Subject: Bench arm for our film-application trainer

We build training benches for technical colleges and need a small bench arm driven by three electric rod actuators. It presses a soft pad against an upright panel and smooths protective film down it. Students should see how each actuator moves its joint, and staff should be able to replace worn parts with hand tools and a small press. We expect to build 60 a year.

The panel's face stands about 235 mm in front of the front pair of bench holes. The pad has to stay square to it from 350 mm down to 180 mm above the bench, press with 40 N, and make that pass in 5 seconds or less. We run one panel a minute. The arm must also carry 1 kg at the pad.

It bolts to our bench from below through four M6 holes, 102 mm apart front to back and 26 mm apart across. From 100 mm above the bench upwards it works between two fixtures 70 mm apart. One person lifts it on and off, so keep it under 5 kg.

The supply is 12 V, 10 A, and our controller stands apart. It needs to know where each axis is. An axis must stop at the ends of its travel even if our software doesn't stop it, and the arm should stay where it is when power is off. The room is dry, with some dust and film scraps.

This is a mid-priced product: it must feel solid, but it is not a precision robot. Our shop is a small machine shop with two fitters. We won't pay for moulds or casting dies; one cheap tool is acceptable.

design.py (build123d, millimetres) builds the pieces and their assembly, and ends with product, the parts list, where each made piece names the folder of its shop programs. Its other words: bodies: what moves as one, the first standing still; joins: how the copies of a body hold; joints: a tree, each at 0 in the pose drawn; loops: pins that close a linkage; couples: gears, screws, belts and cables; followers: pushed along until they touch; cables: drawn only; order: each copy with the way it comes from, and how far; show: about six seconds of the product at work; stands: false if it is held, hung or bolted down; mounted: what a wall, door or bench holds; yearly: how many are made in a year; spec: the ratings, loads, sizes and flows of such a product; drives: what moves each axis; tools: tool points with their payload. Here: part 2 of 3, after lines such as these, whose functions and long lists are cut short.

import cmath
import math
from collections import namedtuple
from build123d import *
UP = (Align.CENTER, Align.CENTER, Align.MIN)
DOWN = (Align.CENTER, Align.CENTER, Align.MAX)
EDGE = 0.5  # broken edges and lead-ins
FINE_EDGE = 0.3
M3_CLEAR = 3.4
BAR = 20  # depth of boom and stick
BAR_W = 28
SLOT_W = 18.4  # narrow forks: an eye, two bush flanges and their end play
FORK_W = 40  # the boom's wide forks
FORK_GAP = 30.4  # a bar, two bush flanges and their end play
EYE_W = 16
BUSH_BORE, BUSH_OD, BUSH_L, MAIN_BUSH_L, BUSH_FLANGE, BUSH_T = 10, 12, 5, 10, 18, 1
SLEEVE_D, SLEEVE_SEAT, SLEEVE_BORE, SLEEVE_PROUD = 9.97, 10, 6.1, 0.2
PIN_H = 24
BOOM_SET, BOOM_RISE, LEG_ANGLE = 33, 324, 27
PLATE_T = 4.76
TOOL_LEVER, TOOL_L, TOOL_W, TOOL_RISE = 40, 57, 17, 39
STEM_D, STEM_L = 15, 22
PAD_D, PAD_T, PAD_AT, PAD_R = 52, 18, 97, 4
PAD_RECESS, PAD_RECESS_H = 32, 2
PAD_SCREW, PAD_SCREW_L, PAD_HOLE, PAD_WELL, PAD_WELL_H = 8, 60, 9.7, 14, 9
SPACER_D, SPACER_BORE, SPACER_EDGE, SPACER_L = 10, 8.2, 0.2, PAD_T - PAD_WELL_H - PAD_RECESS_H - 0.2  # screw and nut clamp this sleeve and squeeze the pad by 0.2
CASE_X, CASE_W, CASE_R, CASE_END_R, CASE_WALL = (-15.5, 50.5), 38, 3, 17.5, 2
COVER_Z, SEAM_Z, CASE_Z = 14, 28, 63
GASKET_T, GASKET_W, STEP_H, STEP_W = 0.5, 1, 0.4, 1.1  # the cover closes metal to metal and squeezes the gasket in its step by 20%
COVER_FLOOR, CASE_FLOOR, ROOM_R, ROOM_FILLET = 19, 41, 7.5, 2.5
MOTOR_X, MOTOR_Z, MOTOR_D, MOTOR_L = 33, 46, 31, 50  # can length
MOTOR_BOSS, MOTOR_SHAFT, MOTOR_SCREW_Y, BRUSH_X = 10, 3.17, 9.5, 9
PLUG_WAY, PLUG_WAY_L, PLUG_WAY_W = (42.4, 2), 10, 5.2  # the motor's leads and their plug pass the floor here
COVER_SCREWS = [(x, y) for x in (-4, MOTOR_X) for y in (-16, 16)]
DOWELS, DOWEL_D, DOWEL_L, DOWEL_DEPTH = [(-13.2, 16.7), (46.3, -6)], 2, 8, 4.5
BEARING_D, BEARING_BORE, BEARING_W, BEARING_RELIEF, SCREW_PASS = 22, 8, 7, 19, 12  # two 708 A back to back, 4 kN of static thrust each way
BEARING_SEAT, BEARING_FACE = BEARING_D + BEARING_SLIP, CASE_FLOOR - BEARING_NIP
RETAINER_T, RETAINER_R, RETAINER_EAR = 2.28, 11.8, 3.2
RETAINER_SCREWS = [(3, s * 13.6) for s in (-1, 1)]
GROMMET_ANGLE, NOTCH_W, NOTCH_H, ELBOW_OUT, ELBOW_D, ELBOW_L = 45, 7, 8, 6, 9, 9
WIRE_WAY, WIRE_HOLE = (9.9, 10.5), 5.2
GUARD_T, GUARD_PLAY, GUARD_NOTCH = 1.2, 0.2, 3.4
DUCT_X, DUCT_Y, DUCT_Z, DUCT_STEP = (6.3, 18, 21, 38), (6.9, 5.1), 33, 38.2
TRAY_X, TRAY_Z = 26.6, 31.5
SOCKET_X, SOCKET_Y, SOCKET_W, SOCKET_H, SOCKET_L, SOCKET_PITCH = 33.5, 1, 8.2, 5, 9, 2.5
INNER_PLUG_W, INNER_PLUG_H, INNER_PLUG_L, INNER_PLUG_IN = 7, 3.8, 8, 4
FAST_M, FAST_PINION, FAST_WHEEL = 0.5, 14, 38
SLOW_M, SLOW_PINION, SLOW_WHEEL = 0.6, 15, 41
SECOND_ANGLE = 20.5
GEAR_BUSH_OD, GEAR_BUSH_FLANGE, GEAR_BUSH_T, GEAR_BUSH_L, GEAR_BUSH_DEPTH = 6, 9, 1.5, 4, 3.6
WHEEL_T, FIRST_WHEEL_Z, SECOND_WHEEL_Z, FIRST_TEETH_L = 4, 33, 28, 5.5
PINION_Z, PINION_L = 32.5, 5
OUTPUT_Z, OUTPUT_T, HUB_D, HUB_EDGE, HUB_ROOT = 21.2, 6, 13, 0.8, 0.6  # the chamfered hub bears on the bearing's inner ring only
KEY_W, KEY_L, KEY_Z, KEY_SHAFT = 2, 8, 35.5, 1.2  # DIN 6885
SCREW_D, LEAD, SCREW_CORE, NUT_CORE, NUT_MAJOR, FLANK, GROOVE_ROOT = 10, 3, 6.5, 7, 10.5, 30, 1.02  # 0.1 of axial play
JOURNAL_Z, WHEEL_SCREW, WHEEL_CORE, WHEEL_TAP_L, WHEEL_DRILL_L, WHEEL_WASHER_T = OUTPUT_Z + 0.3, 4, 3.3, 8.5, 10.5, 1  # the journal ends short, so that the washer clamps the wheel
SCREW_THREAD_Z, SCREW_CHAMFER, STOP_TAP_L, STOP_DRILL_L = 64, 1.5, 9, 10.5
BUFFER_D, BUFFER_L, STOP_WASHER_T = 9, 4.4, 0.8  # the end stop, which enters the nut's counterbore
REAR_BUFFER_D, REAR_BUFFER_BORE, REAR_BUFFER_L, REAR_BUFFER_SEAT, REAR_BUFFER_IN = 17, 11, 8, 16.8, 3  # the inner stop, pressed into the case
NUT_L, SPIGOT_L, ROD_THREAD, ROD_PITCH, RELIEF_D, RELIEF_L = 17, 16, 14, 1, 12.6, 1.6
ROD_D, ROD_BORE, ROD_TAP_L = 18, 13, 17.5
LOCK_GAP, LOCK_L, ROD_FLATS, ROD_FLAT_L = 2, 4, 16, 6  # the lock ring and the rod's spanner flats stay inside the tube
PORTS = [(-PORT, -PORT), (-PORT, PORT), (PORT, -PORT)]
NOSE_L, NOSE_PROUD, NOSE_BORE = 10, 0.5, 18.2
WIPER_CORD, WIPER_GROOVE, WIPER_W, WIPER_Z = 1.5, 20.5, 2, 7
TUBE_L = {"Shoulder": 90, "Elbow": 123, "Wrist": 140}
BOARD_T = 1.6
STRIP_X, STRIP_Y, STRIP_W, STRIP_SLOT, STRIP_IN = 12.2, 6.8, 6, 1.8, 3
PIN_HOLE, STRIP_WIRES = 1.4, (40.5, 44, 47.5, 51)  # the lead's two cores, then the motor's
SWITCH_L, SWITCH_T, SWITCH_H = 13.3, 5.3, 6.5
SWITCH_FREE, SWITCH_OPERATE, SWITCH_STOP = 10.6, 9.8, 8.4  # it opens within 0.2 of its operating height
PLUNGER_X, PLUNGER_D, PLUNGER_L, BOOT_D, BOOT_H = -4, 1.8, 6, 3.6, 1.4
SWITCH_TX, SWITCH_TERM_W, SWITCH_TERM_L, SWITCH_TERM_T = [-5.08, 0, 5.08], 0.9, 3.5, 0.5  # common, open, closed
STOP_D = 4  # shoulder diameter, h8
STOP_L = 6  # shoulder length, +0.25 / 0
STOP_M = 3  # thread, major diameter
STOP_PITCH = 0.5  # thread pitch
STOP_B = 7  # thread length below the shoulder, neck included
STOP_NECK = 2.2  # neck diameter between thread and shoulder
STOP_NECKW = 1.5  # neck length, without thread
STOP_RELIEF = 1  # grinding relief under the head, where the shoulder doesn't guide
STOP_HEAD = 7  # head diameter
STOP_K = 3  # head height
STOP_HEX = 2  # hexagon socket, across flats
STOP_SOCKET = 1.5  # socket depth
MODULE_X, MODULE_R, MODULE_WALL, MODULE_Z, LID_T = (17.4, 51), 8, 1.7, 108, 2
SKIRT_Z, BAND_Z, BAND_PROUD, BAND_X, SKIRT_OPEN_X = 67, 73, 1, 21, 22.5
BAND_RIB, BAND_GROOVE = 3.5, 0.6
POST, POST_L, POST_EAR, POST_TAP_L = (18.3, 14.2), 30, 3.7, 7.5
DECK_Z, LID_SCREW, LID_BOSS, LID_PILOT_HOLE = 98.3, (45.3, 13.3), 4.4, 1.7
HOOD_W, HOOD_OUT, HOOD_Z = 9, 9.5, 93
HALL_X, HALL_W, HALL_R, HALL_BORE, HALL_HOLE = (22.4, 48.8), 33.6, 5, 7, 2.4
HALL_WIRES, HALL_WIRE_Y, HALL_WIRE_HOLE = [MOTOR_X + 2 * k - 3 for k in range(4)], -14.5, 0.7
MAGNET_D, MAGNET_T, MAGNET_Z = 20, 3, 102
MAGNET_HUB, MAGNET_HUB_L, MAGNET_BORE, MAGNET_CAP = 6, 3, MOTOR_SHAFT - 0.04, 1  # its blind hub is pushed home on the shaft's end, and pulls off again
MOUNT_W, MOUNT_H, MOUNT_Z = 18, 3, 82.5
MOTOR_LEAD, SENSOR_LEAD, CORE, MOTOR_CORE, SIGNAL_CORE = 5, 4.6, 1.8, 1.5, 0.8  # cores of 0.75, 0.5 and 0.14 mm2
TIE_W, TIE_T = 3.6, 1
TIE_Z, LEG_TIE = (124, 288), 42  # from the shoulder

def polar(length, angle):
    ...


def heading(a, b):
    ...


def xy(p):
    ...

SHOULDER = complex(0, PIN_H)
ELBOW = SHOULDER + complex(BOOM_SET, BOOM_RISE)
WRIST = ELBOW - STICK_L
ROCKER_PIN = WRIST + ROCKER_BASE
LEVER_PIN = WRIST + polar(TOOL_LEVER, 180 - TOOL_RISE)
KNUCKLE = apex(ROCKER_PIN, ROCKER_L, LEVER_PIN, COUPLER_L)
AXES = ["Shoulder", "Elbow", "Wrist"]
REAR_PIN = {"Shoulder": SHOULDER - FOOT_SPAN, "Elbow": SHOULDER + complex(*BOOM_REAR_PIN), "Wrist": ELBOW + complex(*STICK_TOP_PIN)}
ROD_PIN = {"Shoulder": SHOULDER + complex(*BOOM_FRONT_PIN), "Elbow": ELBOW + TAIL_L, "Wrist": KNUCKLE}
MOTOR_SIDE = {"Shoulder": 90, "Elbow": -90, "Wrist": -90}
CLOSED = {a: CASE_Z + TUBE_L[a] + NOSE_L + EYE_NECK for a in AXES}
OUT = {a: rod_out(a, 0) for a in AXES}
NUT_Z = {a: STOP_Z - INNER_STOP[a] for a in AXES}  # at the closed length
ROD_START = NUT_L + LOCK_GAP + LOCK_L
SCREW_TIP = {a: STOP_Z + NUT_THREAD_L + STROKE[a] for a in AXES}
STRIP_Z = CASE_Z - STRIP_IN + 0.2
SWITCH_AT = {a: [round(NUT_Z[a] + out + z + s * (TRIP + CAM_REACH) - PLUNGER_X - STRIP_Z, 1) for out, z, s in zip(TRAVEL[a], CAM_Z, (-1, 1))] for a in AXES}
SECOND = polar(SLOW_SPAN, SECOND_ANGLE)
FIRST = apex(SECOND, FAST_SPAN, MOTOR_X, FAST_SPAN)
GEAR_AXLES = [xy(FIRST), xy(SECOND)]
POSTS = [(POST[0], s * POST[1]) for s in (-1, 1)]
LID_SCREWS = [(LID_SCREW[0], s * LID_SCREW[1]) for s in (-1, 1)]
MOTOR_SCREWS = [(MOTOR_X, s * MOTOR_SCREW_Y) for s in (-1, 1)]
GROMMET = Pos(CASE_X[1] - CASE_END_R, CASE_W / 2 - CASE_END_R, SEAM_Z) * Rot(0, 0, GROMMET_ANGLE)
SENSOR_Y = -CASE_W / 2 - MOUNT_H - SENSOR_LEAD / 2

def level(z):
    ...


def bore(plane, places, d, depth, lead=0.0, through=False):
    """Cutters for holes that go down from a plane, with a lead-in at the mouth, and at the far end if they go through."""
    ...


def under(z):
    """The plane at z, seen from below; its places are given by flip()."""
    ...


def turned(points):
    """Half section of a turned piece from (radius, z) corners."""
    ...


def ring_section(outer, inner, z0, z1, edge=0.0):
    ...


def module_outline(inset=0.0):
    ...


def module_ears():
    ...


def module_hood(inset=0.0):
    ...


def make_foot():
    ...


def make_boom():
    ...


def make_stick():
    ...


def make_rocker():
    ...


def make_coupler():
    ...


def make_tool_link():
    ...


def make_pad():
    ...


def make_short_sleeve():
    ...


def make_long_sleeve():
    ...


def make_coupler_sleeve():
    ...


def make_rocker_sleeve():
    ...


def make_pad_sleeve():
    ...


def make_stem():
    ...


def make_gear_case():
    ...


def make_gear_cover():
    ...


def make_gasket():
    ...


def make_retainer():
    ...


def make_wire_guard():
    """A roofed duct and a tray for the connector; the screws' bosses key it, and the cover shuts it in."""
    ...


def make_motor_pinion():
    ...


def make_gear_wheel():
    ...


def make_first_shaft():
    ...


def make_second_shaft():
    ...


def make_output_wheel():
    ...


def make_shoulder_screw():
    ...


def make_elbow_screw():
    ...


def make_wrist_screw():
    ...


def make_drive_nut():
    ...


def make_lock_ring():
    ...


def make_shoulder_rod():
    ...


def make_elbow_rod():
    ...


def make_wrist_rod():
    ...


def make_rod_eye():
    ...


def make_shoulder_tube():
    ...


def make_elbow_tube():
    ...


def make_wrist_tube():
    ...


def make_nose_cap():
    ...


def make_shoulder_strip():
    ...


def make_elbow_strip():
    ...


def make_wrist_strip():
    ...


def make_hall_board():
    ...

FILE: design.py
def make_sensor_housing():
    rim, ear_z, deck, big = MODULE_Z - LID_T, CASE_Z + POST_L, DECK_Z - MODULE_WALL, 2 * CASE_W
    with BuildPart() as housing:
        with BuildSketch(level(SKIRT_Z)):  # a skirt round the motor, open toward the tube
            add(module_outline())
            add(module_outline(MODULE_WALL), mode=Mode.SUBTRACT)
            with Locations((SKIRT_OPEN_X, MODULE_WALL - CASE_W / 2)):
                Rectangle(big, big, align=(Align.MAX, Align.MIN), mode=Mode.SUBTRACT)
        extrude(amount=deck - SKIRT_Z)
        with Locations((BAND_X, 0, BAND_Z)):
            Box(big, big, big, align=(Align.MAX, Align.CENTER, Align.MAX), mode=Mode.SUBTRACT)
        with BuildSketch(level(CASE_Z + FINE_EDGE)):  # the stiffening band on the lead's side
            add(module_outline(-BAND_PROUD))
            add(module_outline(MODULE_WALL), mode=Mode.SUBTRACT)
            with Locations((BAND_X, 0)):
                Rectangle(big, big, align=(Align.MIN, Align.MAX), mode=Mode.INTERSECT)
        extrude(amount=BAND_Z - CASE_Z - FINE_EDGE)
        with BuildSketch(level(CASE_Z + FINE_EDGE + BAND_RIB)):  # a groove parts it into two ribs
            add(module_outline(-2 * BAND_PROUD))
            add(module_outline(BAND_GROOVE - BAND_PROUD), mode=Mode.SUBTRACT)
        extrude(amount=BAND_Z - CASE_Z - FINE_EDGE - 2 * BAND_RIB, mode=Mode.SUBTRACT)
        extrude(level(deck) * module_outline(), amount=rim - deck)
        extrude(level(HOOD_Z) * module_hood(), amount=rim - HOOD_Z)
        extrude(level(DECK_Z) * module_outline(MODULE_WALL), amount=big, mode=Mode.SUBTRACT)  # the board's chamber
        extrude(level(HOOD_Z + MODULE_WALL) * module_hood(MODULE_WALL), amount=big, mode=Mode.SUBTRACT)
        extrude(level(ear_z) * module_ears(), amount=rim - ear_z)
        with Locations(*[(x + 0.6, y + math.copysign(0.6, y), deck) for x, y in LID_SCREWS]):
            Cylinder(LID_BOSS / 2 + 0.8, 7, align=DOWN)
        with Locations((MOTOR_X, HALL_WIRE_Y, DECK_Z)):
            Box(HOOD_W, 2.4, 0.8, align=DOWN, mode=Mode.SUBTRACT)  # room for the solder joints
        add(bore(level(DECK_Z), [(MOTOR_X, 0)], MOTOR_BOSS + 0.6, MODULE_WALL, FINE_EDGE, True), mode=Mode.SUBTRACT)
        add(bore(level(DECK_Z), LID_SCREWS, LID_PILOT_HOLE, 7.5) + bore(level(rim), POSTS, M3_CLEAR, rim - ear_z), mode=Mode.SUBTRACT)
        add(bore(under(HOOD_Z), [(MOTOR_X, -SENSOR_Y)], SENSOR_LEAD + 0.3, rim - HOOD_Z), mode=Mode.SUBTRACT)
    return housing.part


def make_sensor_lid():
    rim = MODULE_Z - LID_T
    with BuildPart() as lid:
        with BuildSketch(level(rim)):
            add(module_outline(-EDGE))
            with Locations((MODULE_X[0], 0)):
                Rectangle(CASE_W, 2 * CASE_W, align=(Align.MAX, Align.CENTER), mode=Mode.SUBTRACT)
            add([module_ears(), module_hood()])
        extrude(amount=LID_T)
        with Locations(*[(x, y, rim) for x, y in LID_SCREWS]):
            Cylinder(LID_BOSS / 2 + 0.5, rim - DECK_Z - BOARD_T, align=DOWN)  # posts that centre the lid and press the board down
        add(bore(level(MODULE_Z), LID_SCREWS, HALL_HOLE, MODULE_Z - DECK_Z) + bore(level(MODULE_Z), POSTS, M3_CLEAR, LID_T), mode=Mode.SUBTRACT)
    return lid.part


# ---------------------------------------------------------------- bought parts
PITCH = {3: 0.5, 4: 0.7, 6: 1, 8: 1.25}
BUTTON_HEAD = {3: (5.7, 1.65, 2), 4: (7.6, 2.2, 2.5), 6: (10.5, 3.3, 4)}  # ISO 7380: head, height, socket
STANDOFF_AF, STANDOFF_STUD = 5.5, 6
PLUG_L, PLUG_W, PLUG_H = 22, 10, 10


def ring(outer, inner, length, edge=0.0):
    with BuildPart() as part:
        revolve(ring_section(outer, inner, 0, length, edge), Axis.Z)
    return part.part


def shank(d, length):
    return turned([(0, -length), (0.38 * d, -length), (d / 2, 0.12 * d - length), (d / 2, 0), (0, 0)])


def button_screw(d, length):
    head, high, socket = BUTTON_HEAD[d]
    with BuildPart() as screw:
        with BuildSketch(Plane.XZ):
            with BuildLine():
                Polyline((0.62 * socket, high), (0, high), (0, 0), (head / 2, 0), (head / 2, 0.15 * high))
                RadiusArc((head / 2, 0.15 * high), (0.62 * socket, high), -0.6 * head)
            make_face()
        revolve(axis=Axis.Z)
        revolve(shank(d, length), Axis.Z)
        with BuildSketch(level(high)):
            RegularPolygon(socket / 2, 6, major_radius=False)
        extrude(amount=-0.65 * high, mode=Mode.SUBTRACT)
    return screw.part


def make_pad_screw():
    with BuildPart() as screw:
        Cylinder(6.5, 8, align=UP)
        chamfer(screw.edges().group_by(Axis.Z)[-1], 0.7)
        revolve(shank(PAD_SCREW, PAD_SCREW_L), Axis.Z)
        with BuildSketch(level(8)):
            RegularPolygon(3, 6, major_radius=False)
        extrude(amount=-4.4, mode=Mode.SUBTRACT)
    return screw.part


def make_lid_screw():
    with BuildPart() as screw:
        Cylinder(2.1, 1.8, align=UP)
        fillet(screw.edges().group_by(Axis.Z)[-1], 0.8)
        revolve(turned([(0, -16), (0.2, -16), (1.1, -14.2), (1.1, 0), (0, 0)]), Axis.Z)
        with Locations((0, 0, 1.8), Location((0, 0, 1.8), (0, 0, 90))):
            Box(2, 0.5, 1, align=DOWN, mode=Mode.SUBTRACT)
    return screw.part


def hex_nut(d, flats, high, collar=0.0):
    corner = flats / math.sqrt(3)
    with BuildPart() as nut:
        revolve(turned([(d / 2, 0), (flats / 2 - 0.1, 0), (corner + 0.1, 0.1 * d), (corner + 0.1, high - 0.1 * d), (flats / 2 - 0.1, high), (d / 2, high)]), Axis.Z)
        with BuildSketch():
            RegularPolygon(corner, 6)
        extrude(amount=high, mode=Mode.INTERSECT)
        if collar:
            revolve(turned([(d / 2, high), (0.47 * flats, high), (0.47 * flats, high + collar - 0.6), (0.4 * flats, high + collar), (d / 2, high + collar)]), Axis.Z)
    return nut.part


def flanged_bush(inner, outer, length, flange, thick):
    """Sold oversize for an H7 seat, and drawn as pressed in"""
    r = outer / 2
    with BuildPart() as bush:
        revolve(turned([(inner / 2, thick - length), (r - 0.2, thick - length), (r, thick - length + FINE_EDGE), (r, 0), (flange / 2, 0), (flange / 2, thick), (inner / 2 + 0.2, thick), (inner / 2, thick - 0.2)]), Axis.Z)
    return bush.part


def make_dowel():
    with BuildPart() as dowel:
        Cylinder(DOWEL_D / 2, DOWEL_L, align=UP)
        chamfer(dowel.edges().filter_by(GeomType.CIRCLE), 0.2)
    return dowel.part


def make_key():
    with BuildPart() as key:
        with BuildSketch():
            SlotOverall(KEY_L, KEY_W)
        extrude(amount=KEY_W)
    return key.part


def make_wiper():
    with BuildPart() as wiper:
        Torus((ROD_D + WIPER_CORD) / 2, WIPER_CORD / 2)
    return wiper.part


def make_standoff():
    with BuildPart() as post:
        with BuildSketch():
            RegularPolygon(STANDOFF_AF / 2, 6, major_radius=False)
        extrude(amount=POST_L)
        revolve(shank(3, STANDOFF_STUD), Axis.Z)
        add(bore(level(POST_L), [(0, 0)], 3, STANDOFF_STUD), mode=Mode.SUBTRACT)
    return post.part


def make_motor():
    """Can, ferrite shells and brush end, from the mounting face at z = 0."""
    r = MOTOR_D / 2
    with BuildPart() as motor:
        Cylinder(r, MOTOR_L, align=UP)
        chamfer(motor.edges().filter_by(GeomType.CIRCLE), EDGE)
        with Locations((0, 0, -3)):
            Cylinder(MOTOR_BOSS / 2, MOTOR_L + 4.8, align=UP)  # bearing bosses
        with Locations((0, 0, 4.5)):
            Cylinder(r - 1.2, MOTOR_L - 6, align=UP, mode=Mode.SUBTRACT)
        with BuildSketch(level(15)):
            Circle(r - 1)
            Circle(r - 4.5, mode=Mode.SUBTRACT)
            Rectangle(MOTOR_D, 7, mode=Mode.SUBTRACT)
        extrude(amount=28)
        with Locations(*[(s * BRUSH_X, 0, 7) for s in (-1, 1)]):
            Box(11, 4, 5.2)  # brushes in their holders
        with Locations((0, MOTOR_SCREW_Y, 4.5)):
            Box(11, 5, 3.5, align=UP)  # the thermal cut-out, in series with a brush
        with BuildSketch():
            with Locations((PLUG_WAY[0] - MOTOR_X, PLUG_WAY[1])):
                SlotOverall(2 * SOCKET_PITCH + 1, SOCKET_PITCH + 1, rotation=90)
        extrude(amount=-2)  # the bush through which its two leads leave
        add(bore(under(0), [(0, s * MOTOR_SCREW_Y) for s in (-1, 1)], 3, 4), mode=Mode.SUBTRACT)
        Cylinder(MOTOR_SHAFT / 2 + 0.02, 3 * MOTOR_L, mode=Mode.SUBTRACT)
    return motor.part


def make_rotor():
    with BuildPart() as rotor:
        with BuildSketch(level(16)):
            Circle(MOTOR_D / 2 - 5)
            with PolarLocations(MOTOR_D / 2 - 5, 7):
                Rectangle(3, 1.6, mode=Mode.SUBTRACT)
        extrude(amount=26)
        with Locations((0, 0, 12)):
            Cylinder(8.5, 34, align=UP)  # winding
        with Locations((0, 0, 4.7)):
            Cylinder(3.45, MOTOR_L - 6.4, align=UP)  # commutator and rear spacer
        with Locations((0, 0, PINION_Z - MOTOR_Z)):
            Cylinder(MOTOR_SHAFT / 2, MAGNET_Z + MAGNET_T - MAGNET_CAP - PINION_Z, align=UP)
    return rotor.part


def make_magnet():
    with BuildPart() as magnet:
        Cylinder(MAGNET_D / 2, MAGNET_T, align=UP)
        Cylinder(MAGNET_HUB / 2, MAGNET_HUB_L, align=DOWN)
        add(bore(under(-MAGNET_HUB_L), [(0, 0)], MAGNET_BORE, MAGNET_HUB_L + MAGNET_T - MAGNET_CAP, FINE_EDGE), mode=Mode.SUBTRACT)
    return magnet.part


def make_switch_case():
    with BuildPart() as case:
        Box(SWITCH_L, SWITCH_T, SWITCH_H, align=UP)
        chamfer(case.edges().filter_by(Axis.Z), 0.4)
        with Locations((PLUNGER_X, 0, SWITCH_H)):
            Cone(BOOT_D / 2, PLUNGER_D / 2 + 0.3, BOOT_H, align=UP)  # the plunger's boot
        add(bore(level(SWITCH_STOP), [(PLUNGER_X, 0)], PLUNGER_D + 0.1, PLUNGER_L), mode=Mode.SUBTRACT)
    return case.part


def make_switch_plunger():
    with BuildPart() as plunger:
        with Locations((PLUNGER_X, 0, SWITCH_FREE)):
            Cylinder(PLUNGER_D / 2, PLUNGER_L, align=DOWN)
        fillet(plunger.edges().group_by(Axis.Z)[-1], PLUNGER_D / 2 - 0.05)
    return plunger.part


def make_switch_terminals():
    with BuildPart() as tabs:
        with Locations(*[(x, 0) for x in SWITCH_TX]):
            Box(SWITCH_TERM_T, SWITCH_TERM_W, SWITCH_TERM_L, align=DOWN)
    return tabs.part


def inner_plug_section(play=0.0):
    """A cut corner keys the plug."""
    with BuildSketch(Plane.XZ, mode=Mode.PRIVATE) as section:
        Rectangle(INNER_PLUG_W + play, INNER_PLUG_H + play)
        chamfer(section.vertices().group_by(Axis.X)[0].sort_by(Axis.Y)[0], 1)
    return section.sketch


def make_inner_socket():
    """Its mouth faces -y; the pocket's floor is at the origin."""
    with BuildPart() as socket:
        with Locations((0, SOCKET_L / 2 - INNER_PLUG_IN, 0)):
            Box(SOCKET_W, SOCKET_L, SOCKET_H)
        extrude(inner_plug_section(0.1), amount=INNER_PLUG_IN, dir=(0, -1, 0), mode=Mode.SUBTRACT)
    return socket.part


def make_inner_plug():
    with BuildPart() as housing:
        extrude(inner_plug_section(), amount=INNER_PLUG_L, dir=(0, -1, 0))
    return housing.part


def make_stop_screw():
    down = (Align.CENTER, Align.CENTER, Align.MAX)
    with BuildPart() as screw:
        with Locations((0, 0, STOP_L + STOP_K)):
            Cylinder(STOP_HEAD / 2, STOP_K, align=down)
        chamfer(screw.edges().group_by(Axis.Z)[-1], 0.04 * STOP_HEAD)
        with BuildSketch(Plane.XY.offset(STOP_L + STOP_K)):
            RegularPolygon(STOP_HEX / 2, 6, major_radius=False)
        extrude(amount=-STOP_SOCKET, mode=Mode.SUBTRACT)
        with Locations((0, 0, STOP_L)):
            Cylinder(0.47 * STOP_D, STOP_RELIEF, align=down)
        with Locations((0, 0, STOP_L - STOP_RELIEF)):
            Cylinder(STOP_D / 2, STOP_L - STOP_RELIEF, align=down)  # the ground shoulder
        chamfer(screw.edges().group_by(Axis.Z)[0], 0.03 * STOP_D)
        Cylinder(STOP_NECK / 2, STOP_NECKW, align=down)
        with Locations((0, 0, -STOP_NECKW)):
            Cylinder(STOP_M / 2, STOP_B - STOP_NECKW, align=down)  # the thread, at its major diameter
        chamfer(screw.edges().group_by(Axis.Z)[0], 0.6 * STOP_PITCH)
    return screw.part


def make_grommet():
    """Moulded on the motor lead; its neck is trapped in the case's notch. x runs out from the centre of the case's corner."""
    # drawn as fitted, with its flanges bent to the wall and its neck squeezed into the notch
    out, mid = CASE_END_R + ELBOW_OUT, NOTCH_H / 2
    with BuildPart() as grommet:
        with BuildSketch():
            Circle(CASE_END_R + 1.5)
            Circle(CASE_END_R - CASE_WALL - 1.2, mode=Mode.SUBTRACT)
            Rectangle(CASE_W, NOTCH_W + 2, align=(Align.MIN, Align.CENTER), mode=Mode.INTERSECT)
        extrude(amount=NOTCH_H)
        with BuildSketch():
            Circle(CASE_END_R)
            Circle(CASE_END_R - CASE_WALL, mode=Mode.SUBTRACT)
            Rectangle(2 * CASE_W, NOTCH_W, mode=Mode.SUBTRACT)
        extrude(amount=NOTCH_H, mode=Mode.SUBTRACT)
        with Locations((out, 0, -2)):
            Cylinder(ELBOW_D / 2 + 0.2, mid + 2 + ELBOW_L, align=UP)
        fillet(grommet.faces().sort_by(Axis.Z)[0].edges(), 1.8)
        with BuildSketch(Plane.YZ.offset(CASE_END_R + 1)):
            with Locations((0, mid)):
                Circle(NOTCH_H / 2 - 0.2)
        extrude(amount=ELBOW_OUT - 1)
        add(bore(level(mid + ELBOW_L), [(out, 0)], MOTOR_LEAD, 4), mode=Mode.SUBTRACT)
    return grommet.part


def make_tie_mount():
    with BuildPart() as mount:
        with BuildSketch():
            RectangleRounded(MOUNT_W, MOUNT_W, 1.5)
        extrude(amount=1)
        Box(6, 10, MOUNT_H, align=UP)
        with Locations((0, 0, 1)):
            Box(8, 3, TIE_T + 0.2, align=UP, mode=Mode.SUBTRACT)
    return mount.part


def cable_tie(corners, r, width, head):
    """A strap drawn round circles of radius r on the corners of a convex polygon; head is (x, y, angle)."""
    with BuildPart() as tie:
        with BuildSketch():
            Polygon(*corners, align=None)
            offset(amount=r + TIE_T)
            with Locations(Location(head[:2], head[2])):
                Rectangle(3.5, 4.5, align=(Align.MIN, Align.CENTER))
            with BuildSketch(mode=Mode.SUBTRACT):
                Polygon(*corners, align=None)
                offset(amount=r)
        extrude(amount=width / 2, both=True)
    return tie.part


LEAD_R = MOTOR_LEAD / 2
HUG = LEAD_R / math.sqrt(2)  # a strap's bend that touches a bar's corner has its centre this far inside


def make_lead_tie():
    r = 0.8
    return cable_tie([(-3 + 0.6, 1.1 + TIE_T + r), (3 - 0.6, 1.1 + TIE_T + r), (1.7, MOUNT_H + SENSOR_LEAD - r), (-1.7, MOUNT_H + SENSOR_LEAD - r)], r + 0.1, 2.5, (3.2, 5.5, 0))


def make_fork_tie():
    """Round one cheek of the elbow fork and the lead in front of it."""
    r = (FORK_W - FORK_GAP) / 4
    return cable_tie([(-BAR / 2 - LEAD_R, -0.05), (BAR / 2, -0.05), (BAR / 2, 0.05), (-BAR / 2 - LEAD_R, 0.05)], r, TIE_W, (-BAR / 2 - LEAD_R - r - EDGE, 0, 180))


def make_boom_tie():
    """Round the boom and two leads on each of its sides."""
    x, y = BAR / 2 - HUG, BAR_W / 2 - HUG
    side = BAR_W / 2 + LEAD_R
    return cable_tie([(-x, -y), (-LEAD_R - 1, -side), (LEAD_R - 1, -side), (x, -y), (x, y), (LEAD_R - 1, side), (-LEAD_R - 1, side), (-x, y)], LEAD_R, TIE_W, (-x - LEAD_R - EDGE, -8, 180))


def make_leg_tie():
    """Round the boom's leg and six leads in two rows on its front."""
    x, y = BAR / 2 - HUG, BAR_W / 2 - HUG
    row = -BAR / 2 - LEAD_R * (1 + math.sqrt(3))
    return cable_tie([(-x, -y), (x, -y), (x, y), (-x, y), (-BAR / 2 - LEAD_R, 4 * LEAD_R), (row, 3 * LEAD_R), (row, -3 * LEAD_R), (-BAR / 2 - LEAD_R, -4 * LEAD_R)], LEAD_R, TIE_W, (row - LEAD_R - EDGE, -6, 180))


def plug(rows):
    """A keyed and latched 4.2 mm wire-to-wire plug; the lead enters at x = 0."""
    high = PLUG_H if rows == 2 else 6
    with BuildPart() as housing:
        Box(PLUG_L - 9, PLUG_W, high, align=(Align.MIN, Align.CENTER, Align.CENTER))
        with BuildSketch(Plane.YZ.offset(PLUG_L - 9)):
            with GridLocations(4.2, 4.2, 2, rows):
                RectangleRounded(3.7, 3.7, 0.8)
                Rectangle(2, 2, mode=Mode.SUBTRACT)
        extrude(amount=9)
        with BuildSketch(Plane.XZ):
            z = high / 2
            Polygon((8, z), (10, z), (10, z + 1.5), (18, z + 1.5), (18, z + 0.6), (20, z + 2), (20, z + 2.7), (3, z + 2.7), (3, z + 1.5), (8, z + 1.5), align=None)
        extrude(amount=1.8, both=True)
        add(bore(Plane((0, 0, 0), z_dir=(-1, 0, 0)), [(0, 0)], MOTOR_LEAD, 4), mode=Mode.SUBTRACT)
    return housing.part


# ---------------------------------------------------------------- where things stand
def space(p, y=0.0):
    return Vector(p.real, y, p.imag)


def link_at(p, angle=0.0, y=0.0):
    """A flat link stood up in the arm's plane; its z points to -y."""
    return Pos(space(p, y)) * Rot(90, 0, 0) * Rot(0, 0, angle)


def far_side(p, y):
    return Pos(space(p, y)) * Rot(-90, 0, 0)


def actuator_at(axis):
    way = heading(REAR_PIN[axis], ROD_PIN[axis])
    return Plane(space(REAR_PIN[axis]), x_dir=space(polar(1, way + MOTOR_SIDE[axis])), z_dir=space(polar(1, way))).location


def on_actuators(*places):
    return [ACTUATOR[a] * p for a in AXES for p in places]


def meshed(centre, other, teeth=0):
    """A pinion points a tooth at its wheel; a wheel of so many teeth turns a gap to its pinion."""
    return Pos(*xy(centre)) * Rot(0, 0, heading(centre, other) + (180 / teeth if teeth else 0))


def lifted(z):
    return Pos(0, 0, z)


OVER = Rot(180, 0, 0)
ACTUATOR = {a: actuator_at(a) for a in AXES}
# each screw is turned on, by whole teeth of its wheel, until its thread lies in the nut's
SCREW_TURN = {a: 360 / LEAD * (SCREW_THREAD_Z + LEAD / 2 - NUT_Z[a] - OUT[a]) - SECOND_ANGLE - 180 / SLOW_WHEEL for a in AXES}
SCREW_AT = {a: ACTUATOR[a] * meshed(0j, SECOND, SLOW_WHEEL) * Rot(0, 0, 360 / SLOW_WHEEL * round(SCREW_TURN[a] * SLOW_WHEEL / 360)) for a in AXES}
NUT_AT = {a: ACTUATOR[a] * lifted(NUT_Z[a] + OUT[a]) for a in AXES}
NOSE_AT = {a: ACTUATOR[a] * lifted(CASE_Z + TUBE_L[a]) for a in AXES}
STRIP_AT = {a: ACTUATOR[a] * Plane((STRIP_X, STRIP_Y, STRIP_Z), x_dir=(0, 0, 1), z_dir=(0, -1, 0)).location for a in AXES}
SWITCHES = [STRIP_AT[a] * Pos(x, 0, BOARD_T) for a in AXES for x in SWITCH_AT[a]]
SOCKET_Z = TRAY_Z - GUARD_T - SOCKET_H / 2
MOUNT_AT = Pos(MOTOR_X, -CASE_W / 2, MOUNT_Z) * Rot(90, 0, 0)
TOOL_AXIS = Plane(space(WRIST), x_dir=(0, 1, 0), z_dir=space(LEVER_PIN - WRIST)).location
BOOM_AXIS = Pos(BOOM_SET, 0, PIN_H)
LEG_TIE_AT = Pos(0, 0, PIN_H) * Rot(0, LEG_ANGLE, 0) * lifted(LEG_TIE)
CHEEK_Y = (FORK_W + FORK_GAP) / 4
WASHER_T = 1.6

# a pivot: its place, the faces under its head's washer and under its nut (from the middle), half the width between its bush flanges,
# its sleeve and where that ends on the far side, the body of its bolt, and the body and piece of its bushes
Pivot = namedtuple("Pivot", "at head nut flange sleeve far body bushed host")
COUPLER_Y, ROCKER_Y = SLOT_W / 2 + PLATE_T, FORK_GAP / 2 + PLATE_T
NARROW = [Pivot(at, BAR_W / 2 + SLEEVE_PROUD, BAR_W / 2, EYE_W / 2, "Short", SLOT_W / 2, *holders) for at, *holders in [
    (REAR_PIN["Shoulder"], "frame", "shoulder case", "Gear cover-1"), (ROD_PIN["Shoulder"], "boom", "shoulder rod", "Rod eye-1"),
    (REAR_PIN["Elbow"], "boom", "elbow case", "Gear cover-2"), (ROD_PIN["Elbow"], "stick", "elbow rod", "Rod eye-2"),
    (REAR_PIN["Wrist"], "stick", "wrist case", "Gear cover-3"), (WRIST, "stick", "tool", "Tool link-1")]]
NARROW += [Pivot(LEVER_PIN, COUPLER_Y, COUPLER_Y, EYE_W / 2, "Coupler", SLOT_W / 2, "coupler", "tool", "Tool link-1")]
WIDE = [Pivot(at, ROCKER_Y, ROCKER_Y, flange, "Rocker", FORK_GAP / 2, "rocker", *holders) for at, flange, *holders in [
    (ROCKER_PIN, BAR_W / 2, "stick", "Stick-1"), (KNUCKLE, EYE_W / 2, "wrist rod", "Rod eye-3")]]
MAIN = [Pivot(at, FORK_W / 2 + SLEEVE_PROUD, FORK_W / 2, BAR_W / 2, "Long", FORK_GAP / 2, "boom", *holders) for at, *holders in [
    (SHOULDER, "frame", "Foot-1"), (ELBOW, "stick", "Stick-1")]]  # long bushes take the side loads
PIVOTS = NARROW + WIDE + MAIN
BUSH_SEATS = [(p.at, p.flange) for p in NARROW + WIDE] + [(KNUCKLE, COUPLER_Y)]
NUT_SEATS = [(p.at, p.nut + WASHER_T) for p in NARROW] + [(p.at, p.nut) for p in WIDE + MAIN]  # a long bolt is turned by its head, and its nut has no washer


def sleeves_at(kind):
    return [link_at(p.at, 0, p.far) for p in PIVOTS if p.sleeve == kind]


# ends of the six leads on the bench: place of the plug and its heading
MOTOR_PLUGS = [((0, -46, 3), 165), ((112, -56, 3), 150), ((104, -32, 3), 185)]
SENSOR_PLUGS = [((134, -14, 5), 45), ((72, -72, 5), 20), ((84, -6, 5), 235)]
MARKERS = [((32, -52, 3.4), 180), ((158, -105, 3.4), 85), ((50, -79, 3.4), 12), ((32, -138, 3.4), -30), ((113, -46, 13), 60)]


def lying(place, angle):
    return Pos(place) * Rot(0, 0, angle)


if __name__ == "__main__":
    rocker, coupler = make_rocker(), make_coupler()
    short_sleeve, long_sleeve, coupler_sleeve, rocker_sleeve = make_short_sleeve(), make_long_sleeve(), make_coupler_sleeve(), make_rocker_sleeve()
    pivot_bush, main_bush = [flanged_bush(BUSH_BORE, BUSH_OD, length, BUSH_FLANGE, BUSH_T) for length in (BUSH_L, MAIN_BUSH_L)]
    short_bolt, long_bolt, washer, locknut = button_screw(6, 40), button_screw(6, 50), ring(12, 6.4, WASHER_T), hex_nut(6, 10, 5.2, 1.8)
    case, cover, gasket, retainer, dowel = make_gear_case(), make_gear_cover(), make_gasket(), make_retainer(), make_dowel()
    motor, rotor, pinion, wheel = make_motor(), make_rotor(), make_motor_pinion(), make_gear_wheel()
    first_shaft, second_shaft, output_wheel, key = make_first_shaft(), make_second_shaft(), make_output_wheel(), make_key()
    gear_bush = flanged_bush(3, GEAR_BUSH_OD, GEAR_BUSH_L, GEAR_BUSH_FLANGE, GEAR_BUSH_T)
    outer_ring, inner_ring = ring(BEARING_D, 13.1, BEARING_W, 0.2), ring(12.5, BEARING_BORE, BEARING_W, 0.2)
    wheel_washer, wheel_screw = ring(12, 4.3, WHEEL_WASHER_T), button_screw(WHEEL_SCREW, 8)
    drive_nut, eye, nose, wiper = make_drive_nut(), make_rod_eye(), make_nose_cap(), make_wiper()
    stop_washer, stop_bush, stop_screw = ring(BUFFER_D, 4.3, STOP_WASHER_T), ring(BUFFER_D, STOP_D, BUFFER_L), make_stop_screw()
    rear_buffer, lock_ring = ring(REAR_BUFFER_D, REAR_BUFFER_BORE, REAR_BUFFER_L), make_lock_ring()
    guard, inner_socket, inner_plug = make_wire_guard(), make_inner_socket(), make_inner_plug()
    m3x8, m3x16, m3x20, m3x30 = [button_screw(3, length) for length in (8, 16, 20, 30)]
    switch, plunger, terminals, grommet, standoff = make_switch_case(), make_switch_plunger(), make_switch_terminals(), make_grommet(), make_standoff()
    housing, lid, hall, magnet, lid_screw = make_sensor_housing(), make_sensor_lid(), make_hall_board(), make_magnet(), make_lid_screw()
    mount, lead_tie, fork_tie, motor_plug, sensor_plug, marker = make_tie_mount(), make_lead_tie(), make_fork_tie(), plug(1), plug(2), ring(6.8, MOTOR_LEAD, 22)
    rocker_way, coupler_way = heading(ROCKER_PIN, KNUCKLE), heading(LEVER_PIN, KNUCKLE)
    bearings = on_actuators(lifted(BEARING_FACE + BEARING_W), lifted(BEARING_FACE))
    assembly = Compound(children=[
        Location() * make_foot(),  # Foot-1
        link_at(SHOULDER) * make_boom(),  # Boom-1
        link_at(ELBOW) * make_stick(),  # Stick-1
        *[link_at(ROCKER_PIN, rocker_way, y) * rocker for y in (-FORK_GAP / 2, ROCKER_Y)],  # Rocker
        link_at(LEVER_PIN, coupler_way, -SLOT_W / 2) * coupler,  # Coupler-1
        link_at(LEVER_PIN, coupler_way, SLOT_W / 2) * OVER * coupler,  # Coupler-2
        link_at(WRIST, 180 - TOOL_RISE) * make_tool_link(),  # Tool link-1
        TOOL_AXIS * lifted(TOOL_L) * make_stem(),  # Stem-1
        TOOL_AXIS * lifted(PAD_AT) * make_pad(),  # Pad-1
        TOOL_AXIS * lifted(PAD_AT + PAD_RECESS_H) * make_pad_sleeve(),  # Pad sleeve-1
        TOOL_AXIS * lifted(PAD_AT + PAD_RECESS_H + SPACER_L) * make_pad_screw(),  # Pad screw-1
        TOOL_AXIS * lifted(PAD_AT + PAD_RECESS_H) * OVER * ring(30, 8.4, 1.5),  # Pad washer-1
        TOOL_AXIS * lifted(PAD_AT + PAD_RECESS_H - 1.5) * OVER * hex_nut(8, 13, 6.8),  # Pad nut-1
        TOOL_AXIS * lifted(TOOL_L + STEM_L) * hex_nut(8, 13, 4),  # Jam nut-1
        *[place * pivot_bush for p, y in BUSH_SEATS for place in (link_at(p, 0, -y), far_side(p, y))],  # Pivot bush
        *[place * main_bush for p in MAIN for place in (link_at(p.at, 0, -p.flange), far_side(p.at, p.flange))],  # Main bush
        *[place * short_sleeve for place in sleeves_at("Short")],  # Short sleeve
        *[place * long_sleeve for place in sleeves_at("Long")],  # Long sleeve
        *[place * coupler_sleeve for place in sleeves_at("Coupler")],  # Coupler sleeve
        *[place * rocker_sleeve for place in sleeves_at("Rocker")],  # Rocker sleeve
        *[link_at(p.at, 0, -p.head - WASHER_T) * short_bolt for p in NARROW],  # Short bolt
        *[link_at(p.at, 0, -p.head - WASHER_T) * long_bolt for p in WIDE + MAIN],  # Long bolt
        *[place * washer for place in [link_at(p.at, 0, -p.head) for p in PIVOTS] + [far_side(p.at, p.nut) for p in NARROW]],  # Washer
        *[far_side(*seat) * locknut for seat in NUT_SEATS],  # Locknut
        *[place * case for place in on_actuators(Location())],  # Gear case
        *[place * cover for place in on_actuators(Location())],  # Gear cover
        *[place * gasket for place in on_actuators(lifted(SEAM_Z - STEP_H))],  # Gasket
        *[place * dowel for place in on_actuators(*[Pos(x, y, SEAM_Z + DOWEL_DEPTH - DOWEL_L) for x, y in DOWELS])],  # Dowel
        *[place * m3x20 for place in on_actuators(*[Pos(x, y, COVER_Z) * OVER for x, y in COVER_SCREWS])],  # Cover screw
        *[place * motor for place in on_actuators(Pos(MOTOR_X, 0, MOTOR_Z))],  # Motor
        *[place * rotor for place in on_actuators(Pos(MOTOR_X, 0, MOTOR_Z))],  # Rotor
        *[place * m3x8 for place in on_actuators(*[Pos(x, y, CASE_FLOOR) * OVER for x, y in MOTOR_SCREWS])],  # Motor screw
        *[place * pinion for place in on_actuators(meshed(MOTOR_X + 0j, FIRST) * lifted(PINION_Z))],  # Motor pinion

        *[place * wheel for place in on_actuators(meshed(FIRST, MOTOR_X, FAST_WHEEL) * lifted(FIRST_WHEEL_Z), meshed(SECOND, FIRST, FAST_WHEEL) * lifted(SECOND_WHEEL_Z))],  # Gear wheel
        *[place * first_shaft for place in on_actuators(meshed(FIRST, SECOND))],  # First shaft
        *[place * second_shaft for place in on_actuators(meshed(SECOND, 0))],  # Second shaft
        *[place * gear_bush for place in on_actuators(*[Pos(x, y, CASE_FLOOR) * OVER for x, y in GEAR_AXLES], *[Pos(x, y, COVER_FLOOR) for x, y in GEAR_AXLES])],  # Gear bush
        *[SCREW_AT[a] * lifted(OUTPUT_Z) * output_wheel for a in AXES],  # Output wheel
        *[SCREW_AT[a] * Pos(BEARING_BORE / 2 - KEY_SHAFT, 0, KEY_Z) * Rot(0, 90, 0) * key for a in AXES],  # Key
        *[SCREW_AT[a] * lifted(OUTPUT_Z) * OVER * wheel_washer for a in AXES],  # Wheel washer
        *[SCREW_AT[a] * lifted(OUTPUT_Z - WHEEL_WASHER_T) * OVER * wheel_screw for a in AXES],  # Wheel screw
        *[place * outer_ring for place in bearings],  # Outer ring
        *[place * inner_ring for place in bearings],  # Inner ring
        *[place * retainer for place in on_actuators(lifted(BEARING_FACE - RETAINER_T))],  # Retainer
        *[place * m3x30 for place in on_actuators(*[Pos(x, y, BEARING_FACE - RETAINER_T) * OVER for x, y in PORTS])],  # Tube screw
        *[place * m3x8 for place in on_actuators(*[Pos(x, y, BEARING_FACE - RETAINER_T) * OVER for x, y in RETAINER_SCREWS])],  # Retainer screw
        *[place * guard for place in on_actuators(Location())],  # Wire guard
        *[place * inner_socket for place in on_actuators(Pos(SOCKET_X, SOCKET_Y, SOCKET_Z))],  # Inner socket
        *[place * inner_plug for place in on_actuators(Pos(SOCKET_X, SOCKET_Y, SOCKET_Z))],  # Inner plug
        *[place * rear_buffer for place in on_actuators(lifted(CASE_Z - REAR_BUFFER_IN))],  # Rear buffer
        SCREW_AT["Shoulder"] * make_shoulder_screw(),  # Shoulder screw-1
        SCREW_AT["Elbow"] * make_elbow_screw(),  # Elbow screw-1
        SCREW_AT["Wrist"] * make_wrist_screw(),  # Wrist screw-1
        *[SCREW_AT[a] * lifted(SCREW_TIP[a] + z) * stop_washer for a in AXES for z in (0, STOP_WASHER_T + BUFFER_L)],  # Stop washer
        *[SCREW_AT[a] * lifted(SCREW_TIP[a] + STOP_WASHER_T) * stop_bush for a in AXES],  # Stop bush
        *[SCREW_AT[a] * lifted(SCREW_TIP[a]) * stop_screw for a in AXES],  # Stop screw
        *[NUT_AT[a] * drive_nut for a in AXES],  # Drive nut
        *[NUT_AT[a] * lifted(NUT_L + LOCK_GAP) * lock_ring for a in AXES],  # Lock ring
        NUT_AT["Shoulder"] * lifted(ROD_START) * make_shoulder_rod(),  # Shoulder rod-1
        NUT_AT["Elbow"] * lifted(ROD_START) * make_elbow_rod(),  # Elbow rod-1
        NUT_AT["Wrist"] * lifted(ROD_START) * make_wrist_rod(),  # Wrist rod-1
        *[ACTUATOR[a] * lifted(CLOSED[a] + OUT[a]) * eye for a in AXES],  # Rod eye
        ACTUATOR["Shoulder"] * lifted(CASE_Z) * make_shoulder_tube(),  # Shoulder tube-1
        ACTUATOR["Elbow"] * lifted(CASE_Z) * make_elbow_tube(),  # Elbow tube-1
        ACTUATOR["Wrist"] * lifted(CASE_Z) * make_wrist_tube(),  # Wrist tube-1
        *[NOSE_AT[a] * nose for a in AXES],  # Nose cap
        *[NOSE_AT[a] * lifted(WIPER_Z) * wiper for a in AXES],  # Wiper
        *[NOSE_AT[a] * Pos(x, y, NOSE_L) * m3x16 for a in AXES for x, y in PORTS],  # Nose screw
        STRIP_AT["Shoulder"] * make_shoulder_strip(),  # Shoulder strip-1
        STRIP_AT["Elbow"] * make_elbow_strip(),  # Elbow strip-1
        STRIP_AT["Wrist"] * make_wrist_strip(),  # Wrist strip-1
        *[place * switch for place in SWITCHES],  # Limit switch
        *[place * plunger for place in SWITCHES],  # Switch plunger
        *[place * terminals for place in SWITCHES],  # Switch terminals
        *[place * grommet for place in on_actuators(GROMMET)],  # Grommet
        *[place * standoff for place in on_actuators(*[Pos(x, y, CASE_Z) for x, y in POSTS])],  # Standoff
        *[place * housing for place in on_actuators(Location())],  # Sensor housing
        *[place * hall for place in on_actuators(lifted(DECK_Z))],  # Hall board
        *[place * magnet for place in on_actuators(Pos(MOTOR_X, 0, MAGNET_Z))],  # Sensor magnet
        *[place * lid for place in on_actuators(Location())],  # Sensor lid
        *[place * m3x20 for place in on_actuators(*[Pos(x, y, MODULE_Z) for x, y in POSTS])],  # Module screw
        *[place * lid_screw for place in on_actuators(*[Pos(x, y, MODULE_Z) for x, y in LID_SCREWS])],  # Lid screw
        *[place * mount for place in on_actuators(MOUNT_AT)],  # Tie mount
        *[place * lead_tie for place in on_actuators(MOUNT_AT * Rot(90, 0, 0))],  # Lead tie
        *[BOOM_AXIS * Pos(0, s * CHEEK_Y, TIE_Z[1]) * fork_tie for s in (-1, 1)],  # Fork tie
        BOOM_AXIS * lifted(TIE_Z[0]) * make_boom_tie(),  # Boom tie-1
        LEG_TIE_AT * make_leg_tie(),  # Leg tie-1
        *[lying(*p) * motor_plug for p in MOTOR_PLUGS],  # Motor plug
        *[lying(*p) * sensor_plug for p in SENSOR_PLUGS],  # Sensor plug
        *[lying(*p) * Rot(0, 90, 0) * lifted(-11) * marker for p in MARKERS[:2]],  # Green marker
        *[lying(*p) * Rot(0, 90, 0) * lifted(-11) * marker for p in MARKERS[2:3]],  # Blue marker
        *[lying(*p) * Rot(0, 90, 0) * lifted(-11) * marker for p in MARKERS[3:]],  # Red marker
    ])


# ---------------------------------------------------------------- leads
def spot(body, place, point, way=None):
    """A point of a cable, and its direction there, given in the frame of a piece."""
    here = (place * Pos(point)).position
    return [body, list(here)] + ([list(((place * Pos(Vector(point) + way)).position - here).normalized())] if way else [])


def on_bench(points, high=LEAD_R):
    return [["frame", [*p, high][:3]] for p in points]


def through_marker(k):
    return [spot("frame", lying(*MARKERS[k]), (x, 0, 0), (1, 0, 0)) for x in (-12, 12)]


def into_plug(plug_place):
    return [spot("frame", lying(*plug_place), (x, 0, 0), (1, 0, 0)) for x in (-3, 3)]


def through_tie(place, x, y):
    return [spot("boom", place, (x, y, z), (0, 0, -1)) for z in (3, -3)]


def fork_tie_pass(side):
    return through_tie(BOOM_AXIS * lifted(TIE_Z[1]), -BAR / 2 - LEAD_R, side * CHEEK_Y)


def boom_tie_pass(side, x):
    return through_tie(BOOM_AXIS * lifted(TIE_Z[0]), x * LEAD_R - 1, side * (BAR_W / 2 + LEAD_R))


def leg_tie_pass(y):
    return through_tie(LEG_TIE_AT, -BAR / 2 - LEAD_R * (1 + math.sqrt(3) * (y % 2)), y * LEAD_R)


def from_grommet(axis):
    return [spot(f"{axis.lower()} case", ACTUATOR[axis] * GROMMET, (CASE_END_R + ELBOW_OUT, 0, NOTCH_H / 2 + ELBOW_L + z), (0, 0, 1)) for z in (-3, 1)]


def from_hood(axis):
    return [spot(f"{axis.lower()} case", ACTUATOR[axis], (MOTOR_X, SENSOR_Y, z), (0, 0, -1)) for z in (HOOD_Z + 3, MOUNT_Z - 5)]


def run(body, *points):
    return [[body, list(p)] for p in points]


def lead(d, *parts, finish="black rubber"):
    return {"d": d, "finish": finish, "through": [p for part in parts for p in part]}


def inner_wires(axis):
    """The lead's two cores go to the switch strip and two come back to the motor's connector."""
    def wire(d, colour, *points):
        return lead(d, [spot(f"{axis.lower()} case", ACTUATOR[axis], p) for p in points], finish=f"{colour} plastic")

    def to_strip(k, side, high, sx, sy):
        """Through the guard's duct, two above two, down the case's hole and behind the strip."""
        lane, z, pad = side * CORE / 2, DUCT_Z + GUARD_T + (1.3 if high else 3.2), STRIP_Z + STRIP_WIRES[k]
        x, y = WIRE_WAY[0] - 0.2 + sx * CORE / 2, WIRE_WAY[1] - 0.4 + sy * CORE / 2
        duct = [(MOTOR_X, 9.3 + lane, z), (26, 10.8 + lane, z), (20, 12.8 + lane, z), (15, 12.8 + lane, z), (x + 1.2, y + 1, z + 1.8)]
        return duct + [(x, y, h) for h in (CASE_FLOOR + 1, CASE_FLOOR + 5, CASE_Z, pad - 14, pad - 8)] + [((x + STRIP_X) / 2, y - 0.8, pad - 2.5), (STRIP_X, STRIP_Y + 0.2, pad)]

    def from_socket(s):
        x, y = SOCKET_X + s * SOCKET_PITCH / 2, SOCKET_Y + SOCKET_L - INNER_PLUG_IN
        return [(x, y, SOCKET_Z), (x + 0.8, y + 3 - s, SOCKET_Z - 0.6), (38.5, 10 - s, SOCKET_Z - 1), (42.4, 6.5 - s, SOCKET_Z + 0.5), (43.4, 4.6 - s, 32.5), (42, 6.4 - s, 36.4), (38.5, 8.7 - s, 37.4)]

    def motor_to_plug(s):
        x, y = SOCKET_X + s * SOCKET_PITCH / 2, SOCKET_Y - INNER_PLUG_L
        way = [(PLUG_WAY[0], PLUG_WAY[1] + s * SOCKET_PITCH / 2, z) for z in (MOTOR_Z - 2, CASE_FLOOR)]
        return way + [(41.6, s - 2, 35), (41.4, s - 6, 29.5), (39.5, s - 10, SOCKET_Z - 1), (x + 1.2, y - 3 + s, SOCKET_Z - 0.6), (x, y, SOCKET_Z)]

    return [wire(CORE, "red", (43.7, 10.9, 32), (41.4, 9, 33), (37.5, 8.3, 35), *to_strip(0, -1, True, 1, -1)),
            wire(CORE, "black", (42.4, 12.2, 32), (40.2, 10.6, 33), (37, 10.1, 35), *to_strip(1, 1, True, -1, 1)),
            wire(MOTOR_CORE, "blue", *from_socket(-1), *to_strip(2, 1, False, 1, 1)), wire(MOTOR_CORE, "brown", *from_socket(1), *to_strip(3, -1, False, -1, -1)),
            wire(MOTOR_CORE, "blue", *motor_to_plug(-1)), wire(MOTOR_CORE, "brown", *motor_to_plug(1)),
            *[wire(SIGNAL_CORE, colour, (MOTOR_X + 0.45 * (x - MOTOR_X), SENSOR_Y, HOOD_Z + 3), (MOTOR_X + 0.5 * (x - MOTOR_X), SENSOR_Y + 0.8, 101), (MOTOR_X + 0.7 * (x - MOTOR_X), -19.5, 104), (x, -15.6, 102.6), (x, HALL_WIRE_Y, DECK_Z + BOARD_T))
              for x, colour in zip(HALL_WIRES, ("red", "yellow", "blue", "black"))]]


# Supply, all from the separate controller, whose stop button drops the relay of the 12 V rail:
#   12 V 10 A: a 4 A fuse against short circuits and an H-bridge for each axis -> two-pole plug -> motor lead, 2 x 0.75 mm2 -> two limit switches,
#     each with a diode to run back on and a suppressor that takes the winding's energy -> inner connector -> thermal cut-out -> motor, 2 A rated at 30% duty
#   5 V 0.1 A: four-pole plug -> shielded sensor lead -> Hall board, 15 mA, whose channels A and B go to the controller's counters
# The bridges limit the current to 2.8 A: the peak thrust on a dry screw, 1060 N on a freshly greased one. An axis that draws current and gives no pulses
# for half a second is switched off, and the screw then holds the pad's pressure. Should that fail, the motor's own cut-out opens at 110 C.
# After power-up the axes home inward, slowly and at 1 A: the elbow first, which lifts the stick clear, then the wrist, then the shoulder.
# There are no brakes: the friction of screw, gears and brushes holds, and the bridges short the motors at rest.
# The actuators keep grease in and dust out, but breathe at the tube's ends and round the motor: they have no IP grade.
# The linkage is unguarded and can pinch: it is run with hands clear and the stop button in reach.
LEADS = [
    lead(MOTOR_LEAD, from_grommet("Shoulder"), run("shoulder case", (-83, -22, 91), (-65, -26, 97)), run("boom", (-28, -26, 103), (-4, -20, 100), (9, -13, 86)), leg_tie_pass(-4),
         run("frame", (-12, -21, 44), (-33, -34, 25), (-58, -52, 13)), on_bench([(-78, -84), (-60, -114), (-14, -128), (36, -150), (86, -170), (120, -154), (127, -112), (108, -82, 8), (86, -56)], 3 * LEAD_R),
         through_marker(0), into_plug(MOTOR_PLUGS[0])),
    lead(MOTOR_LEAD, from_grommet("Elbow"), run("elbow case", (117, 24, 170), (100, 26, 183)), run("boom", (70, 25, 184), (46, 20, 174)), boom_tie_pass(1, 1), run("boom", (28, 17, 118), (15, 16, 94)), leg_tie_pass(3),
         run("frame", (-15, 17, 47), (-40, 31, 33), (-76, 33, 20), (-99, 14, 13)), on_bench([(-102, -36), (-86, -76), (-44, -92), (0, -118)]), through_marker(3),
         on_bench([(85, -160), (113, -162), (132, -138), (135, -98), (126, -70)]), into_plug(MOTOR_PLUGS[1])),
    lead(MOTOR_LEAD, from_grommet("Wrist"), run("wrist case", (26, 24, 437), (9, 27, 414)), run("stick", (6, 25, 384)), run("boom", (11, 21, 350)), fork_tie_pass(1), run("boom", (19, 17.5, 272), (23, 17, 216)), boom_tie_pass(1, -1),
         run("boom", (21, 17, 116), (14, 11, 92)), leg_tie_pass(2), run("frame", (-15, 16, 43), (-42, 34, 31), (-80, 38, 24), (-107, 20, 16)),
         on_bench([(-112, -16), (-108, -52), (-95, -92), (-72, -110), (-38, -123), (-8, -138), (12, -169), (35, -192), (62, -204), (92, -197), (122, -178), (142, -140), (146, -90), (138, -50), (122, -34)]), into_plug(MOTOR_PLUGS[2])),
    lead(SENSOR_LEAD, from_hood("Shoulder"), run("shoulder case", (-66, 25, 88), (-50, 26, 76)), run("boom", (-27, 26, 77), (-8, 26, 84), (7, 19, 82)), leg_tie_pass(4),
         run("frame", (-10, 22, 42), (-36, 33, 25), (-70, 33, 15), (-95, 18, 14)), on_bench([(-98, -28, 8), (-78, -64, 8), (-38, -84), (0, -100), (36, -102), (74, -90), (96, -72, 10)]), through_marker(4), into_plug(SENSOR_PLUGS[0])),
    lead(SENSOR_LEAD, from_hood("Elbow"), run("elbow case", (103, -25, 171), (90, -25, 163), (72, -25, 163)), run("boom", (54, -23, 164), (41, -19, 161)), boom_tie_pass(-1, 1), run("boom", (28, -17, 118), (17, -16.5, 94)), leg_tie_pass(-2),
         run("frame", (-9, -16, 45), (-20, -32, 28), (-29, -50, 13)), on_bench([(-22, -71, 6), (3, -81), (24, -83)]), through_marker(2), into_plug(SENSOR_PLUGS[1])),
    lead(SENSOR_LEAD, from_hood("Wrist"), run("wrist case", (29, -25, 423), (36, -26, 408), (34, -26, 393)), run("stick", (24, -24, 369)), run("boom", (17, -20, 345)), fork_tie_pass(-1), run("boom", (19, -17.5, 272), (23, -17, 216)),
         boom_tie_pass(-1, -1), run("boom", (21, -17, 116), (12, -13, 92)), leg_tie_pass(-3), run("frame", (-17, -16, 49), (-36, -30, 33), (-52, -50, 19)),
         on_bench([(-66, -85, 12), (-58, -128, 8), (-38, -159), (-8, -166), (36, -161, 7), (64, -176), (86, -200, 7), (112, -203), (138, -176), (153, -142)]), through_marker(1),
         on_bench([(160, -40), (154, 4, 8), (130, 22), (102, 14)]), into_plug(SENSOR_PLUGS[2])),
]


# ---------------------------------------------------------------- the product
def made(name, material, finish):
    return {name: {"folder": name.lower().replace(" ", "_"), "material": material, "finish": finish}}


def bought(name, finish, material=None, grams=None, **more):
    return {"bought": name, "finish": finish, **({"material": material, "grams": grams} if material else {}), **more}


def thread(male, d, pitch, start, end):
    return {"male": male, "d": d, "pitch": pitch, "from": list(start), "to": list(end)}


def tapped(places, d, z, depth):
    return [thread(False, d, PITCH[d], (x, y, z), (x, y, z + depth)) for x, y in places]


ALUMINIUM, GREY, BRIGHT, STEEL = "aluminium 6061-T6", "#a4a4a2 anodised aluminium", "aluminium", "steel"
GEAR_STEEL = "case-hardening steel 16MnCr5"
MOTOR_NAME = "brushed DC motor 31 x 50, 12 V, 4000 rpm, 2 A, 35 mN m, two shaft ends, with leads and a 110 C thermal cut-out"
SWITCH_NAME = "sealed long-stroke microswitch 13 x 5, pin plunger, 1.4 overtravel, 3 A at 12 V DC, PCB"
BEARING_NAME = "angular contact ball bearing 708 A, 8 x 22 x 7, for pairing"
CONNECTOR_NAME = "wire-to-wire connector, 2.5 mm pitch, 2 poles, keyed, 3 A"
PIECES = {
    **made("Foot", ALUMINIUM, GREY), **made("Boom", ALUMINIUM, GREY), **made("Stick", ALUMINIUM, GREY), **made("Rocker", ALUMINIUM, GREY), **made("Coupler", ALUMINIUM, GREY),
    **made("Tool link", ALUMINIUM, GREY), **made("Stem", "stainless steel 303", "polished stainless steel"), **made("Pad", "TPU", "#b8343c plastic"),
    **made("Short sleeve", "stainless steel 303", "stainless steel"), **made("Long sleeve", "stainless steel 303", "stainless steel"), **made("Pad sleeve", "stainless steel 303", "stainless steel"),
    **made("Coupler sleeve", "stainless steel 303", "stainless steel"), **made("Rocker sleeve", "stainless steel 303", "stainless steel"),
    **made("Lock ring", "stainless steel 304", "stainless steel"), **made("Wire guard", "PA12", "black plastic"),
    **made("Gear case", ALUMINIUM, "#8e9092 anodised aluminium"), **made("Gear cover", ALUMINIUM, "#8e9092 anodised aluminium"), **made("Gasket", "rubber NBR", "black rubber"),
    **made("Retainer", "stainless steel 304", "stainless steel"), **made("Motor pinion", "alloy steel 42CrMo4", STEEL), **made("Gear wheel", "brass C360", "brass"),
    **made("First shaft", GEAR_STEEL, STEEL), **made("Second shaft", GEAR_STEEL, STEEL), **made("Output wheel", GEAR_STEEL, STEEL),
    **made("Drive nut", "phosphor bronze", "bronze"), **made("Rod eye", "stainless steel 303", "polished stainless steel"), **made("Nose cap", "acetal (POM)", "black plastic"),
    **made("Sensor housing", "PA12", "black plastic"), **made("Sensor lid", "PA12", "black plastic"), **made("Hall board", "FR4", "green"),
    "Pad screw": bought("socket cap screw DIN 912 M8 x 60, 10.9, threaded to the head", "blackened steel", "alloy steel 10.9", 27,
                        threads=[thread(True, PAD_SCREW, PITCH[PAD_SCREW], (0, 0, 0), (0, 0, -PAD_SCREW_L))]),
    "Pad nut": bought("ISO4032 M8", "blackened steel"), "Jam nut": bought("ISO4035 M8", "blackened steel"),
    "Pad washer": bought("large or penny washer M8, 30 x 1.5", "blackened steel", "steel", 7.7),
    **{name: bought(f"flanged plain bush 10 x 12 x {length}, flange 18, plastic", "dark grey plastic", "filled pa6 with solid lubricant", grams)
       for name, length, grams in [("Pivot bush", BUSH_L, 0.45), ("Main bush", MAIN_BUSH_L, 0.7)]},
    "Short bolt": bought("ISO7380 M6x40", "#6e665c steel"), "Long bolt": bought("ISO7380 M6x50", "#6e665c steel"), "Washer": bought("ISO7089 M6", "blackened steel"), "Locknut": bought("ISO7040 M6", "zinc steel"),
    "Dowel": bought("ISO2338 2x8", STEEL), "Cover screw": bought("ISO7380 M3x20", "blackened steel"), "Motor screw": bought("ISO7380 M3x8", "zinc steel"), "Tube screw": bought("ISO7380 M3x30", "zinc steel"),
    "Nose screw": bought("ISO7380 M3x16", "blackened steel"), "Module screw": bought("ISO7380 M3x20", "blackened steel"), "Lid screw": bought("TAPPING 2.2x16", "blackened steel"),
    "Motor": bought(MOTOR_NAME, "zinc steel", "steel", 105, threads=tapped([(0, s * MOTOR_SCREW_Y) for s in (-1, 1)], 3, 0, 4)), "Rotor": bought(MOTOR_NAME, "copper", "steel", 70),
    "Gear bush": bought("flanged sintered bush 3 x 6 x 4, flange 9 x 1.5", "bronze", "sintered bronze SINT-A50, oil-soaked", 0.9),
    "Key": bought("parallel key DIN6885 A 2 x 2 x 8, steel C45", STEEL, "steel C45", 0.24), "Wheel screw": bought("ISO7380 M4x8", "zinc steel"),
    "Wheel washer": bought("large or penny washer ISO7093 M4, 12 x 1, zinc steel", "zinc steel", "steel", 0.8),
    "Outer ring": bought(BEARING_NAME, STEEL, "bearing steel 100Cr6", 9), "Inner ring": bought(BEARING_NAME, STEEL, "bearing steel 100Cr6", 3),
    "Retainer screw": bought("ISO7380 M3x8", "zinc steel"),
    "Inner socket": bought(CONNECTOR_NAME, "white plastic", "pa66", 0.5), "Inner plug": bought(CONNECTOR_NAME, "white plastic", "pa66", 0.3),
    "Rear buffer": bought("polyurethane spring tube 17 x 11, 90 Shore A, cut to 8", "black rubber", "polyurethane", 1.3),
    "Stop washer": bought("ISO7089 M4", "zinc steel"), "Stop bush": bought("polyurethane spring tube 9 x 4, 90 Shore A, cut to 4.4", "black rubber", "polyurethane", 0.3),
    "Stop screw": bought("shoulder screw 4 x 6, M3, 12.9", "blackened steel", "alloy steel 12.9", 1.7, threads=[thread(True, STOP_M, STOP_PITCH, (0, 0, -STOP_NECKW), (0, 0, -STOP_B))]),
    "Wiper": bought("ORING 18x1.5", "black rubber", "rubber NBR", 0.13),  # drawn round, as sold: its groove squeezes it by 17%
    "Limit switch": bought(SWITCH_NAME, "black plastic", "pbt", 0.6), "Switch plunger": bought(SWITCH_NAME, "white plastic", "acetal (POM)", 0.02),
    "Switch terminals": bought(SWITCH_NAME, "silver-plated", "brass", 0.04),
